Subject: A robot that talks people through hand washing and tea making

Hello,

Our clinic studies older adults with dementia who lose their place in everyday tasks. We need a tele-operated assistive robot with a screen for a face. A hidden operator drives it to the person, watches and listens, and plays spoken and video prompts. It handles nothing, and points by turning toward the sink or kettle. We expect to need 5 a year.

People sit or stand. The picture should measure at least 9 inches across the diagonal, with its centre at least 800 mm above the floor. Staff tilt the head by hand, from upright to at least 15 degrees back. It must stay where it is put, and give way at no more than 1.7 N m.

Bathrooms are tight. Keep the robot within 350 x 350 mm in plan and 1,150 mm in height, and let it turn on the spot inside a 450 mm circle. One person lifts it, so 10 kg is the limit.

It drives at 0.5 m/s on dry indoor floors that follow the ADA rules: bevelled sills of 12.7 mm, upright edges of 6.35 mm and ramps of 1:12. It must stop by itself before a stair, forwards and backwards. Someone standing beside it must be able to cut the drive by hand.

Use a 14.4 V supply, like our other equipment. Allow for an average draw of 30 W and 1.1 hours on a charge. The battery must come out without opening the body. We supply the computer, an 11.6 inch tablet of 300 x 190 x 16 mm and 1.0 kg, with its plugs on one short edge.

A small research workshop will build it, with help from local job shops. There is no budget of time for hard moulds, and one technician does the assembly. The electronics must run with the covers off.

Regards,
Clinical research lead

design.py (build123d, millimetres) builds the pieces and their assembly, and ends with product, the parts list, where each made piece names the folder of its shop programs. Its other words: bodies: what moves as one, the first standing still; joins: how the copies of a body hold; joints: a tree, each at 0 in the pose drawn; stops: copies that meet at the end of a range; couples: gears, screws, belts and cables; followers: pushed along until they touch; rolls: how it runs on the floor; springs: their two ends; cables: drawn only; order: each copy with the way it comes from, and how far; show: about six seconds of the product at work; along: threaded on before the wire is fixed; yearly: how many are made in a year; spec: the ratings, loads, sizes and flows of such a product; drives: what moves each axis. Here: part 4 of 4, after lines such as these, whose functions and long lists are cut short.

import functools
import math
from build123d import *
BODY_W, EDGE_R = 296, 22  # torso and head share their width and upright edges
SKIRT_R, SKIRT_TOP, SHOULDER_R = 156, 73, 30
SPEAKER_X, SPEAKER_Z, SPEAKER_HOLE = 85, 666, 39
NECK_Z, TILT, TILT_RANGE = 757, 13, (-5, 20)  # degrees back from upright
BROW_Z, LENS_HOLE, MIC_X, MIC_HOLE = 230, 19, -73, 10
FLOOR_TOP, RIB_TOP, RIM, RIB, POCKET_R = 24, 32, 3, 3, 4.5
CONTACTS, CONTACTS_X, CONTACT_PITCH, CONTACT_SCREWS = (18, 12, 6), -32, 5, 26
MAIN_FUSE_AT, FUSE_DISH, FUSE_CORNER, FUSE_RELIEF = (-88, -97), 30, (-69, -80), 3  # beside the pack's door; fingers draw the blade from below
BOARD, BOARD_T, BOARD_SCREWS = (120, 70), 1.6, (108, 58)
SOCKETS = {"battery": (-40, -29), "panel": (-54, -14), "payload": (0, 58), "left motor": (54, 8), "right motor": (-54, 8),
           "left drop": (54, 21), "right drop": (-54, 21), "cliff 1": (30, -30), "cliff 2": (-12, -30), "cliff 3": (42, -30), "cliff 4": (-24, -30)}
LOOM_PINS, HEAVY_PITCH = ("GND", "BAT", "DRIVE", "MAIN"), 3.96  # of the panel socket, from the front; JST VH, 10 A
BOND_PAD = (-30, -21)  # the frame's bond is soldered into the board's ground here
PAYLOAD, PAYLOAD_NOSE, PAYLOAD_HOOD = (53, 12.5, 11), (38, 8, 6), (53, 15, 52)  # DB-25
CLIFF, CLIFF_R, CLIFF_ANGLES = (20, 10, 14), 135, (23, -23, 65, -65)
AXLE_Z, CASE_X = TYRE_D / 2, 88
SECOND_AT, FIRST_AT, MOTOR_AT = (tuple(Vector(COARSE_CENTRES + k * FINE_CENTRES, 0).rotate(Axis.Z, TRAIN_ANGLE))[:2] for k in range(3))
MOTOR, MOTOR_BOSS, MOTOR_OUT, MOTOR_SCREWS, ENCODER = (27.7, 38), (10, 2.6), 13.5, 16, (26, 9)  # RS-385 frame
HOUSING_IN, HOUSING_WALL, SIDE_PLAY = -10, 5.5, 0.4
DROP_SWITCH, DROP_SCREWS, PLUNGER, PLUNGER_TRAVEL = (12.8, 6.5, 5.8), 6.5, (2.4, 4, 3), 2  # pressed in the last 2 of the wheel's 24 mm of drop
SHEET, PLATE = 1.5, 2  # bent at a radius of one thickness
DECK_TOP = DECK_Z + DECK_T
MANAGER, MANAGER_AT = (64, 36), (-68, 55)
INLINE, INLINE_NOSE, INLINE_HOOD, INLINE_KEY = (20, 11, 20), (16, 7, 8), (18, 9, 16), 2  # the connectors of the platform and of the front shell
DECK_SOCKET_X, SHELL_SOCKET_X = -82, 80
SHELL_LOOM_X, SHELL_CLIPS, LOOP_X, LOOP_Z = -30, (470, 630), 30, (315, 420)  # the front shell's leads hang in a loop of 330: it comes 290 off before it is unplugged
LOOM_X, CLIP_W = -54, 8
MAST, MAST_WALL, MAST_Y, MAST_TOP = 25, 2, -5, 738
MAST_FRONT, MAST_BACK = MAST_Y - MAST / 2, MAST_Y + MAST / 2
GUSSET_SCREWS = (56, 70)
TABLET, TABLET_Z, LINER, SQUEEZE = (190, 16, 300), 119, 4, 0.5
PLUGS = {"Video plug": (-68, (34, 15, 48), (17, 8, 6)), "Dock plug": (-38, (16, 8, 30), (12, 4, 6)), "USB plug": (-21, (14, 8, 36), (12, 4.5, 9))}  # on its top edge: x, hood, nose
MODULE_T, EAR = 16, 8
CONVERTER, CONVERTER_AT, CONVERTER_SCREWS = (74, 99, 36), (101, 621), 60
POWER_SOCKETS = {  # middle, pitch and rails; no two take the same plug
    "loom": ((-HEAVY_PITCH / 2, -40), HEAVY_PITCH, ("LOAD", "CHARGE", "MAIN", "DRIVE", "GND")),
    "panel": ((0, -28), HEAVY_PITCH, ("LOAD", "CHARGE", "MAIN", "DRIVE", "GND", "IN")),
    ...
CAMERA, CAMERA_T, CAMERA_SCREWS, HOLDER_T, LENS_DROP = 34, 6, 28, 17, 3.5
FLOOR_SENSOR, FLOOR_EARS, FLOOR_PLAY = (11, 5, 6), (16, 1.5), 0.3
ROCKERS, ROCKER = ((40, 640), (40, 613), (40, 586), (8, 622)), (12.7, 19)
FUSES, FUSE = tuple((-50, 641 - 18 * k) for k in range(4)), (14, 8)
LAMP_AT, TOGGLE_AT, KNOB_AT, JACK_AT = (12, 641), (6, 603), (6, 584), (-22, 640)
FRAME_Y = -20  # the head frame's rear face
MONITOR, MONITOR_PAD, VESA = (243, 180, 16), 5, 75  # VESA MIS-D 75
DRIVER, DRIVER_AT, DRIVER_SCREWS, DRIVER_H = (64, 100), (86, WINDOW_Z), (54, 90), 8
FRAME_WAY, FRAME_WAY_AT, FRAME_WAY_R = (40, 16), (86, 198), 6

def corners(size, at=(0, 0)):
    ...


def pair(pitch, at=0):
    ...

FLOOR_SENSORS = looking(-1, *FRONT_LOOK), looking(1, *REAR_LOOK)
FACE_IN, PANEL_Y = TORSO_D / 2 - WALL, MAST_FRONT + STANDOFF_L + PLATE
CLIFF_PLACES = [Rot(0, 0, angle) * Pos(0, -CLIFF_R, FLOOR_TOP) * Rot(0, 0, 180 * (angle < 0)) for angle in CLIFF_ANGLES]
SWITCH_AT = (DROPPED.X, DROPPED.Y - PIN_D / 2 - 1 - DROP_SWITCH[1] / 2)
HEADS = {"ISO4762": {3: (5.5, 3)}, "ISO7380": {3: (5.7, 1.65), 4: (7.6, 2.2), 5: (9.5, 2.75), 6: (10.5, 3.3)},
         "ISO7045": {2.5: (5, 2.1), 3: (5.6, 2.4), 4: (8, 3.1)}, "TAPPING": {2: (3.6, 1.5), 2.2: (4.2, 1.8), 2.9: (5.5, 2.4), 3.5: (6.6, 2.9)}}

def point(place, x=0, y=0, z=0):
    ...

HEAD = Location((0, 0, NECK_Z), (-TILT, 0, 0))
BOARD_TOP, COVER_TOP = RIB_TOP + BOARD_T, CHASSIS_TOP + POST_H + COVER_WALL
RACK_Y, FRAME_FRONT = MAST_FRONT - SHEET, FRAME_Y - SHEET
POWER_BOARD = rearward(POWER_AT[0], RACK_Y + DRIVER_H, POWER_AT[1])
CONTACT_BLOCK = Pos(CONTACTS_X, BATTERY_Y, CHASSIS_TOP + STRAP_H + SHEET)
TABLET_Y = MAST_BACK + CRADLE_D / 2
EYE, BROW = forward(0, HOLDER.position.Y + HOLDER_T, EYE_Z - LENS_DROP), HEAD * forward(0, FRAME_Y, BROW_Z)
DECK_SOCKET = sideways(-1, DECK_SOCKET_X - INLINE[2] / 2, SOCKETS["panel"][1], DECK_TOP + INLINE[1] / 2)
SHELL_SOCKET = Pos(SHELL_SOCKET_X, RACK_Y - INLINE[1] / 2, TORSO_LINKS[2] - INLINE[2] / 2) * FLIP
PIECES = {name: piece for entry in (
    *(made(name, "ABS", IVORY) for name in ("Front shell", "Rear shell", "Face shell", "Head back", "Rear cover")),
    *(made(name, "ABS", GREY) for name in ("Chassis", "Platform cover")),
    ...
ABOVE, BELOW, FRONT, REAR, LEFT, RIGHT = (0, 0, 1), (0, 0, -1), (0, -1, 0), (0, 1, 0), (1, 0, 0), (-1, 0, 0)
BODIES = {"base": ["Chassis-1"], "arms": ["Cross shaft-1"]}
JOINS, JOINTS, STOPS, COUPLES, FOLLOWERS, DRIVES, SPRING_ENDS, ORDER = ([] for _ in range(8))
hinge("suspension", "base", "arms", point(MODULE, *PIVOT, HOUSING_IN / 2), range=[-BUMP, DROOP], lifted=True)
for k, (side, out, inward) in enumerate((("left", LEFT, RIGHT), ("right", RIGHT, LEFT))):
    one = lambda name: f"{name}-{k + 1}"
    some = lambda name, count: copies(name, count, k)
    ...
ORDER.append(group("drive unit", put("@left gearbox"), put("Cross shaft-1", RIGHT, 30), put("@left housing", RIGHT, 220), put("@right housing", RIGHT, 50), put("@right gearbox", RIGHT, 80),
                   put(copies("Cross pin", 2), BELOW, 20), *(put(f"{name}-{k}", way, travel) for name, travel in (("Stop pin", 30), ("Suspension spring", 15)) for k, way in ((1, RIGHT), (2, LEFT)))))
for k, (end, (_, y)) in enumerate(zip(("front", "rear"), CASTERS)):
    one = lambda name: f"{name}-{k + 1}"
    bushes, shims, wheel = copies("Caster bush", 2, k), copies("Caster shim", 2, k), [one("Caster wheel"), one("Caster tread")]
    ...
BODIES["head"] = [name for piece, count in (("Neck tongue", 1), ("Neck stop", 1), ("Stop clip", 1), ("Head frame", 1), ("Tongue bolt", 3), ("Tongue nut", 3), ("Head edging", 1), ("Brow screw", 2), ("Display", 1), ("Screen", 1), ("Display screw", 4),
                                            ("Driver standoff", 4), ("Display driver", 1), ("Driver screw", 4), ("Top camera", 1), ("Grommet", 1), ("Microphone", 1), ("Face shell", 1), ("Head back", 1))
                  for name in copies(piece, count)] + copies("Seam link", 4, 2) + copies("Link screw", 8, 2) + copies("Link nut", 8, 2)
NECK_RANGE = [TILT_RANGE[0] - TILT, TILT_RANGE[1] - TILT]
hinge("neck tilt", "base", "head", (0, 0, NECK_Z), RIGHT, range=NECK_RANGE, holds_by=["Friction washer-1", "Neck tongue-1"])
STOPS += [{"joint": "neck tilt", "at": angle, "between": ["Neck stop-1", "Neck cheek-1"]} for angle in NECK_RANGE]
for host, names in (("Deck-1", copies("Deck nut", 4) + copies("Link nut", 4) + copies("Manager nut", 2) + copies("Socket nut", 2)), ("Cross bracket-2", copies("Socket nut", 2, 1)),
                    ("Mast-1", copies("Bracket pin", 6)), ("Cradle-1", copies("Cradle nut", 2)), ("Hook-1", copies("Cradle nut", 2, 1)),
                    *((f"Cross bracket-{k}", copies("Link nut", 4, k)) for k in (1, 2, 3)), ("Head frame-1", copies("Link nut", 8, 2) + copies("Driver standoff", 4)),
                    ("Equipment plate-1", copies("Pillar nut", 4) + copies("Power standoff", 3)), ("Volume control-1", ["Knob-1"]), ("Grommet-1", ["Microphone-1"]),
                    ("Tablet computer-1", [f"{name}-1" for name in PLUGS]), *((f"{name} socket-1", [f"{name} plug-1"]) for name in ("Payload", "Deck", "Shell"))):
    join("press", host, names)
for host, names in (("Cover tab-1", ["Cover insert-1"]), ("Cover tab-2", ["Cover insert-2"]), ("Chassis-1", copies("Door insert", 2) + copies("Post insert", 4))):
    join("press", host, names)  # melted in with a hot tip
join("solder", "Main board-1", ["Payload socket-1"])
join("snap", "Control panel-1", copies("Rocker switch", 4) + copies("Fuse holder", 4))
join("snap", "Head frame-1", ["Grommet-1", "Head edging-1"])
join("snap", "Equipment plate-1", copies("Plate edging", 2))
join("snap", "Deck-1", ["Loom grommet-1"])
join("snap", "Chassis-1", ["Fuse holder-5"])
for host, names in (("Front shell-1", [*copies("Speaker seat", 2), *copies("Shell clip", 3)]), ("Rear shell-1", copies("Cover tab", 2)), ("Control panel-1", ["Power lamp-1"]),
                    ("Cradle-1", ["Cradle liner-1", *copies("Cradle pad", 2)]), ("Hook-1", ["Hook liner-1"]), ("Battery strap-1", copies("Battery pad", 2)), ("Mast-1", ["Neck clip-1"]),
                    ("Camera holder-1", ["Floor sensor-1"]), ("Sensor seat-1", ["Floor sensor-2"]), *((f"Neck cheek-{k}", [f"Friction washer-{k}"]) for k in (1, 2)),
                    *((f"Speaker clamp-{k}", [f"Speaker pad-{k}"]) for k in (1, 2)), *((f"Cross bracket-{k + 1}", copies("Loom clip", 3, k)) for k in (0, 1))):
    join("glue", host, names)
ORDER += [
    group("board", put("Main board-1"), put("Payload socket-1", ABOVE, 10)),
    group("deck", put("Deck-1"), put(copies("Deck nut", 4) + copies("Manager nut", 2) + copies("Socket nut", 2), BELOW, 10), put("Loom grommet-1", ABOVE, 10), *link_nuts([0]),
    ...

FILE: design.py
# ================================================================ cables
def lead(d, *stops, finish="black rubber"):
    """A cable from stop to stop, its corners rounded. A stop is a point on the base, or (body, point)."""
    bodies, points = zip(*((stop[0], Vector(*stop[1])) if isinstance(stop[0], str) else ("base", Vector(*stop)) for stop in stops))
    ways = [(b - a).normalized() for a, b in zip(points, points[1:])]
    through = [(bodies[0], points[0], ways[0])]
    for k in range(1, len(points) - 1):
        back = 3.5 * d * math.tan(math.radians(ways[k - 1].get_angle(ways[k])) / 2)
        through += [(bodies[k], points[k] - ways[k - 1] * back, ways[k - 1]), (bodies[k], points[k] + ways[k] * back, ways[k])]
    through.append((bodies[-1], points[-1], ways[-1]))
    return {"d": d, "finish": finish, "through": [[body, [round(v, 2) for v in at], [round(v, 3) for v in way]] for body, at, way in through]}


def twin(d, apart, *stops, finish="red rubber"):
    """Two wires side by side, the way out and the way back; apart is how far each lies from the stops."""
    moved = lambda stop, side: (stop[0], moved(stop[1], side)) if isinstance(stop[0], str) else tuple(v + side * by for v, by in zip(stop, apart))
    return [lead(d, *(moved(stop, side) for stop in stops), finish=colour) for side, colour in ((1, finish), (-1, "black rubber"))]


def plug(name, rise, along=0, across=0):
    """The last two stops of a lead that drops into a socket of the main board."""
    x, y = SOCKETS[name]
    return (x + across, y + along, BOARD_TOP + rise), (x + across, y + along, BOARD_TOP)


def from_motor(side, up):
    """Out of the motor's back, and round in a bow that lets the arm swing."""
    return *(("arms", (side * x, MOTOR_Y, MOTOR_Z + up)) for x in (ENCODER_X, 30)), ("arms", (side * 30, 36, MOTOR_Z + up)), (side * 14, 14, 70 + up), (side * 36, 2, 70 + up)


def up_the_neck(x, bow):
    """Through the clip on the mast's back, behind the sleeve, and into a slack bow inside the head."""
    return (x, 12.5, 690), (x, 12.5, NECK_Z - 8), in_head(x, 9, 32), in_head(x, 30, bow)


def pin_at(rail, rails, pitch):
    return pitch * (rails.index(rail) - (len(rails) - 1) / 2) if rail else 0


def to_power(socket, rail=None):
    """The last two stops of a wire that drops into a pin of the power board, or of a sheathed lead into its socket."""
    (x, y), pitch, rails = POWER_SOCKETS[socket]
    return [point(POWER_BOARD, x + pin_at(rail, rails, pitch), y, BOARD_T + rise) for rise in (25, 0)]


def wire(d, rail, *stops):
    return lead(d, *stops, finish="black rubber" if rail == "GND" else "red rubber")


def from_tag(part, tag, toward):
    """The first two stops of a wire from the upper (1) or lower (-1) tag of a part of the panel."""
    (x, z), deep = PANEL_PARTS[part]
    return (x, PANEL_Y - deep, z + 1.3 * tag), (x + 8 * toward, 12.5, z + 1.3 * tag)


def panel_wire(d, part, tag, to, end):
    """From a tag to a tag of another part, or to a rail in a socket of the power board."""
    if to in POWER_SOCKETS:
        return wire(d, end, *from_tag(part, tag, -1), *to_power(to, end))
    apart = PANEL_PARTS[to][0][0] - PANEL_PARTS[part][0][0]
    return wire(d, "GND" if (to, end) == ("lamp", -1) else "", *from_tag(part, tag, 1 if apart > 0 else -1), *from_tag(to, end, 1 if apart < 0 else -1)[::-1])


def at_deck(rail, along):
    """A point on the line of a pin of the deck's connector, so far out from its mouth."""
    return point(DECK_SOCKET, -pin_at(rail, LOOM_PINS, HEAVY_PITCH), 0, along)


def from_deck(rail, run):
    """The first two stops of a wire out of the deck's plug."""
    return at_deck(rail, INLINE_HOOD[2]), at_deck(rail, INLINE_HOOD[2] + run)


def loom_wire(k, rail):
    """From the manager or the deck's plug, through both clips, to the power board."""
    x, y = LOOM_X + 2.6 * (k % 3 - 1), MAST_FRONT + 3.7 + 2.6 * (k // 3)
    if rail in LOOM_PINS[2:]:
        start = *from_deck(rail, 9), (*from_deck(rail, 9)[1][:2], 120)
    else:
        start = [(MANAGER_AT[0] + 2 * k, along, MANAGER_Z) for along in (MANAGER_AT[1] - MANAGER[0] / 2, -2)]
    return wire(HEAVY, rail, *start, (x, y, 190), (x, y, 515), *to_power("loom", rail))


def to_payload(x, y):
    """Down through the front clips, round the computer, and into the DB-25's hood."""
    end = 2 * y, SOCKETS["payload"][1] + x
    return (x - LOOM_X, CLIP_Y + y, 240), (112 + x, y - 10, 170), (112 + x, 40 + x, 135 + y), (*end, 125 + y), (*end, PAYLOAD_TOP)


def at_shell(slot, z):
    """A point on the line of a lead through the front shell's connector. A slot is its place in the bundle: across, and toward the rear."""
    return SHELL_SOCKET_X - slot[0], RACK_Y - INLINE[1] / 2 + slot[1], z


def shell_loop(slot, z):
    """From the height z along the front shell, through its clips, and round the slack loop into its plug."""
    across, y, (low, high) = slot[0], SHELL_CLIP_Y + slot[1], LOOP_Z
    x = SHELL_LOOM_X + across
    return (x, y, z), (x, y, high + across), (LOOP_X + across, y, high + across), (LOOP_X + across, y, low + across), at_shell(slot, low + across), at_shell(slot, SHELL_PLUG_Z)


SIDES = ("left", 1), ("right", -1)
HEAVY, LIGHT = 2.4, 1.6  # 1.25 mm2 for 10 A, and 0.33 mm2 for 3 A
in_head = lambda *at: ("head", point(HEAD, *at))
plug_top = lambda name, rise=0: (PLUGS[name][0], TABLET_Y, TABLET_Z + TABLET[2] + PLUGS[name][1][2] + rise)
PORT_Y, CLIP_Y, MANAGER_Z, CONVERTER_X = RACK_Y - MODULE_T / 2, RACK_Y - 5, DECK_TOP + 10, CONVERTER_AT[0] - CONVERTER[0] / 2
ENCODER_X, MOTOR_Y, MOTOR_Z = CASE_X - MOTOR[1] - ENCODER[1], MOTOR_AT[0], AXLE_Z + MOTOR_AT[1]
SWITCH_X, SWITCH_Z = CASE_X - SIDE_PLAY - HOUSING_WALL - DROP_SWITCH[2] + 1.3, AXLE_Z + SWITCH_AT[1] + 2.4
SHELL_CLIP_Y, SHELL_PLUG_Z, SHELL_SOCKET_Z = 5 - FACE_IN, point(SHELL_SOCKET, z=INLINE_HOOD[2])[2], point(SHELL_SOCKET, z=-INLINE[2])[2]
SPEAKER_SLOTS = {1: (2.4, -1), -1: (0.6, -1)}
BOND_AT = corners(GUSSET_SCREWS, (0, MAST_Y))[0]
FUSE_TAGS = [(x, MAIN_FUSE_AT[1], RIB_TOP - PLATE + 16) for x in pair(7, MAIN_FUSE_AT[0])]
PAYLOAD_TOP, SENSOR_BACK = BOARD_TOP + PAYLOAD[2] + PAYLOAD_HOOD[2], FLOOR_SENSOR[2] + FLOOR_EARS[1]

PANEL_PARTS = {**{name: (at, 17.1) for name, at in zip(("main", "display rocker", "sound rocker", "drive"), ROCKERS)}, **{f"fuse {k + 1}": (at, 16) for k, at in enumerate(FUSES)},
               "toggle": (TOGGLE_AT, 14), "lamp": (LAMP_AT, 7), "socket": (JACK_AT, 13)}  # place, and depth of the tags
PANEL_WIRES = {  # no tag takes more than two
    HEAVY: (("main", 1, "panel", "LOAD"), ("main", -1, "fuse 2", 1), ("fuse 2", 1, "fuse 3", 1), ("fuse 3", 1, "panel", "MAIN"), ("fuse 2", -1, "panel", "IN"),
            ("fuse 3", -1, "drive", 1), ("drive", -1, "panel", "DRIVE"), ("socket", 1, "fuse 1", 1), ("fuse 1", -1, "panel", "CHARGE"), ("socket", -1, "panel", "GND")),
    LIGHT: (("fuse 2", -1, "lamp", 1), ("socket", -1, "lamp", -1), ("fuse 4", 1, "switches", "12 V"), ("fuse 4", -1, "display rocker", -1), ("display rocker", -1, "sound rocker", -1),
            ("display rocker", 1, "switches", "DISPLAY"), ("sound rocker", 1, "switches", "SOUND"), ("toggle", 1, "switches", "KEY"), ("toggle", -1, "switches", "KEY BACK"))}

# Rails, with their most current from a pack that has sagged to 12 V
#   BAT      14.4 V, 7.8 A  battery contacts > main fuse, 10 A, in the underside > main board > deck connector > battery manager
#   CHARGE   24 V, 1.3 A    mains adapter > socket > fuse 1, 3 A > manager, which guards against reverse and ends the charge by the pack's thermistor
#   LOAD     14.4 V, 7.8 A  manager, which cuts it at 12 V > main rocker > MAIN
#   MAIN     14.4 V, 0.2 A  back down the loom to the main board > its own fuse, 1 A, at the socket > 5 V regulator: controller, encoders, cliff and floor sensors, drop switches
#   DRIVE    14.4 V, 3.9 A  MAIN > fuse 3, 5 A > drive rocker (the stop switch: it cuts both motors) > loom > both DRV8871 bridges, limited to 1.94 A each
#   IN       14.4 V, 3.7 A  MAIN > fuse 2, 5 A > lamp and converter
#   12 V     3 A            converter > the computer's docking plug, 1.5 A, and fuse 4, 3 A
#   DISPLAY  12 V, 0.9 A    fuse 4 > display rocker > display driver
#   SOUND    12 V, 0.6 A    fuse 4 > sound rocker > amplifier
#   5 V      0.5 A          converter > USB hub > both cameras, serial and audio adapters
#   KEY      the toggle is the computer's power key, through its docking plug
# Each motor has two wires to its bridge, and its encoder four cores to the counter inputs; each cliff or floor sensor (three cores) and drop switch (two) has its own input.
# A floor sensor holds its input low while it sees the floor, so with a lead that is off or broken the pull-up stops the robot.
# The manager tells the main board when a charger is plugged in, and the bridges then stay off.
# The computer commands the board through the hub, the serial adapter and the DB-25, which also takes the floor sensors and the manager's signals.
# So two plugs on the deck part the body from the platform, and one parts the front shell from the body. There are no brakes or fans.
# Every lead ends in a keyed plug. Signal cables are drawn as one sheath each, and the small plugs are left out
CABLES = [
    *(wire(d, rail, point(CONTACT_BLOCK, k * CONTACT_PITCH, CONTACTS[1] / 2, CONTACTS[2] / 2), *plug("battery", 43, across=k * HEAVY_PITCH)) for k, rail, d in ((-1, "GND", HEAVY), (0, "NTC", LIGHT))),
    wire(HEAVY, "PACK", *(point(CONTACT_BLOCK, CONTACT_PITCH, -y, CONTACTS[2] / 2) for y in (CONTACTS[1] / 2, 19)), (*FUSE_TAGS[1][:2], 74), FUSE_TAGS[1]),
    wire(HEAVY, "BAT", FUSE_TAGS[0], (*FUSE_TAGS[0][:2], 66), (-84, -36, 56), (-36, -36, 56), *plug("battery", 10, across=HEAVY_PITCH)),
    *(core for name, s in SIDES for core in twin(1.6, (0.9 * s, -0.9, 0.6), *from_motor(s, -5), *plug(f"{name} motor", 26, -5 * s))),
    *(lead(3, *from_motor(s, 5), *plug(f"{name} motor", 38, 2.5 * s), finish="orange rubber") for name, s in SIDES),
    *(core for name, s in SIDES for core in twin(1.2, (0.6 * s, 0.3, 0), (s * SWITCH_X, SWITCH_AT[0] + DROP_SWITCH[0] / 2, SWITCH_Z), (s * (SWITCH_X - 3), 21, SWITCH_Z + 2),
                                                *plug(f"{name} drop", 18), finish="blue rubber")),
    lead(1.6, (*BOND_PAD, BOARD_TOP), (*BOND_PAD, 60), (-48, BOND_PAD[1], 80), (-48, BOND_PAD[1], 106), (*BOND_AT, 106), (*BOND_AT, DECK_TOP + PLATE + HEADS["ISO7380"][4][1]),
         finish="green rubber"),  # the frame's bond to ground, on a gusset's screw; its ring lug is left out
    *(lead(2, point(place, z=CLIFF[2]), point(place, z=52), *by, *plug(f"cliff {k + 1}", rise), finish="yellow rubber")
      for k, (place, by, rise) in enumerate(zip(CLIFF_PLACES, ([], [(-8, -88, 76)], [], [(-76, -36, 62)]), (42, 42, 42, 28)))),
    # from the main board up to the deck's socket, from its plug to the manager, and the loom up to the power board
    *(wire(HEAVY, rail, *plug("panel", DECK_SOCKET.position.Z - BOARD_TOP, pin_at(rail, LOOM_PINS, HEAVY_PITCH))[::-1], at_deck(rail, -INLINE[2])) for rail in LOOM_PINS),
    *(wire(HEAVY, rail, *from_deck(rail, run), (from_deck(rail, run)[1][0], y, MANAGER_Z), (MANAGER_AT[0] - MANAGER[1] / 2, y, MANAGER_Z)) for rail, run, y in (("GND", 19, 42), ("BAT", 15, 36))),
    *(loom_wire(k, rail) for k, rail in enumerate(POWER_SOCKETS["loom"][2])),
    # to the DB-25: the manager's signals, and in the front clips the serial lead and the rear floor sensor's; the front one's joins them below
    lead(2.5, *((x, MANAGER_AT[1], MANAGER_Z) for x in (MANAGER_AT[0] + MANAGER[1] / 2, -38)), (-22, 57, 118), (-4.5, 57, 118), (-4.5, 57, PAYLOAD_TOP), finish="grey rubber"),
    lead(4, (-LOOM_X - 1.5, CLIP_Y, 520), *to_payload(-1.5, 0), finish="grey rubber"),
    lead(2, point(FLOOR_SENSORS[0], z=SENSOR_BACK), (0, -31, 246), (66, -33, 250), *to_payload(2.5, -1.3)[1:], finish="yellow rubber"),
    lead(2, point(FLOOR_SENSORS[1], z=SENSOR_BACK), (0, 35, 678), (36, 20, 680), (46, 8, 644), (46, CLIP_Y, 640), (70, CLIP_Y, 590), (70, CLIP_Y, 520), (-LOOM_X + 2.5, CLIP_Y + 1.3, 508),
         *to_payload(2.5, 1.3), finish="yellow rubber"),
    # the front shell's speakers to its plug
    *(core for s, slot in SPEAKER_SLOTS.items() for core in twin(1.6, (0, 0.9, 0), *((s * x, -32, SPEAKER_Z) for x in (SPEAKER_X - 14, 52)), *shell_loop(slot, 652))),
    # USB: both adapters, the lower camera and the computer to the hub
    lead(3, (40, PORT_Y, 520), (40, -33, 498), (-74, -33, 498), (-74, PORT_Y, 522)),
    lead(3, (110, PORT_Y, 520), (110, -37, 490), (-86, -37, 490), (-86, PORT_Y, 522)),
    lead(3, point(EYE, y=CAMERA / 2, z=-CAMERA_T / 2), (0, -25, 255), (LOOM_X, CLIP_Y, 262), (LOOM_X, CLIP_Y, 510), (-98, PORT_Y, 510), (-98, PORT_Y, 522)),
    lead(3.5, plug_top("USB plug"), plug_top("USB plug", 21), (-40, -34, 455), (-116, -34, 455), (-116, PORT_Y, 522)),
    # through the neck: video, top camera, display supply and microphone; then LVDS to the panel
    lead(5, plug_top("Video plug"), plug_top("Video plug", 33), (-90, 30, 545), (-90, 30, 674), *up_the_neck(-8.5, 62), in_head(60, 28, 36), in_head(76, -7, 42), in_head(76, -7, 78), finish="blue rubber"),
    lead(3, (-84, PORT_Y, 558), (-84, -29, 610), (-80, 0, 626), (-40, 13, 674), *up_the_neck(-3.5, 70), in_head(0, 20, BROW_Z), in_head(0, FRAME_Y + CAMERA_T, BROW_Z)),
    *(wire(LIGHT, rail, *to_power("display", rail)[::-1], (-56, 11, 646), (-30, 11, 668), *up_the_neck(x, 56), in_head(90 + x, 24, 44), in_head(97 + x, -7, 52), in_head(97 + x, -7, 78))
      for rail, x in (("DISPLAY", 0), ("GND", 2))),
    *twin(1.3, (0.7, 0, 0.4), (104, PORT_Y, 560), (104, PORT_Y, 578), (40, -30, 616), (33, 0, 636), (22, 13, 668), *up_the_neck(5.5, 66),
          in_head(MIC_X, 20, 200), in_head(MIC_X, 10, BROW_Z), in_head(MIC_X, FRAME_FRONT + 8, BROW_Z), finish="white rubber"),
    lead(3, in_head(DRIVER_AT[0], -9, 172), in_head(DRIVER_AT[0], -9, FRAME_WAY_AT[1]), in_head(DRIVER_AT[0], FRAME_FRONT - MONITOR_PAD, FRAME_WAY_AT[1]), finish="white rubber"),
    # sound: adapter to amplifier, its volume control and its supply, and the speakers' wires from the shell's socket
    lead(2, (98, PORT_Y, 553), (80, -39, 553), (30, -39, 553), (15, PORT_Y, 548), (15, PORT_Y, 564)),
    lead(2.5, (18, PORT_Y, 600), (24, PORT_Y, 616), (25, 0, 614), (25, 28, 600), (25, 28, KNOB_AT[1]), (KNOB_AT[0] + 8, 28, KNOB_AT[1])),
    *(wire(LIGHT, rail, (22, PORT_Y + k, 594), (36, PORT_Y + k, 594), (42 + k, PORT_Y, 622), (42 + k, -4, 626), (26, 12.5, 630 + k), (-42, 11, 630 + k), *to_power("amplifier", rail))
      for rail, k in (("SOUND", 1), ("GND", -1))),
    *(core for s, slot in SPEAKER_SLOTS.items() for core in twin(1.6, (0, 0.9, 0), at_shell(slot, SHELL_SOCKET_Z), (SHELL_SOCKET_X - slot[0], -29, 570 - 2 * s), (22, -29, 570 - 2 * s))),
    # the converter, the hub's and the computer's supply, and the panel
    *(wire(HEAVY, rail, (CONVERTER_X, 12.5, 592 + 3 * k), (-30, 12.5, 592 + 3 * k), *to_power("converter", rail)) for k, rail in enumerate(POWER_SOCKETS["converter"][2])),
    *(wire(LIGHT, rail, (-100 + 2 * k, PORT_Y, 558), (-96 + 2 * k, -30, 610), (-96 + 2 * k, 15, 628), *to_power("hub", rail)) for k, rail in enumerate(POWER_SOCKETS["hub"][2])),
    lead(4, plug_top("Dock plug"), plug_top("Dock plug", 40), (-80, 6, 530), (-100, 22, 610), *to_power("computer")),
    *(panel_wire(d, *run) for d, runs in PANEL_WIRES.items() for run in runs),
]

product = {
    "name": "ED assistive robot",
    "yearly": 5,
    "pieces": PIECES,
    "bodies": BODIES,
    "joins": JOINS,
    "joints": JOINTS,
    "stops": STOPS,
    "couples": COUPLES,
    "followers": FOLLOWERS,
    "drives": DRIVES,
    "springs": SPRING_ENDS,
    "rolls": {"along": list(FRONT), "wheels": [["left wheel", "Tyre-1"], ["right wheel", "Tyre-2"], ["front caster", "Caster tread-1"], ["rear caster", "Caster tread-2"]]},
    "cables": CABLES,
    "order": ORDER,
    "show": [
        {"move": {"roll": 60, "front swivel": 180, "rear swivel": 180}, "seconds": 0.5},
        {"move": {"roll": 500}, "seconds": 1.5},
        {"move": {"neck tilt": NECK_RANGE[0] + 2}, "seconds": 1},
        {"light": True, "seconds": 0.5},
        {"move": {"neck tilt": NECK_RANGE[1] - 1}, "seconds": 1},
        {"move": {"roll": 440, "front swivel": 0, "rear swivel": 0}, "seconds": 0.5},
        {"move": {"roll": 0, "neck tilt": 0}, "seconds": 1.5}],
    "spec": {"size": [BODY_W + 8, 2 * SKIRT_R, 1016], "grams": 8200, "volts": 14.4, "watts": 30, "run_hours": 1.1,
             "loads": [{"joint": "neck tilt", "newton_metres": 1.05}]},  # the most that the neck's friction may be set to
}
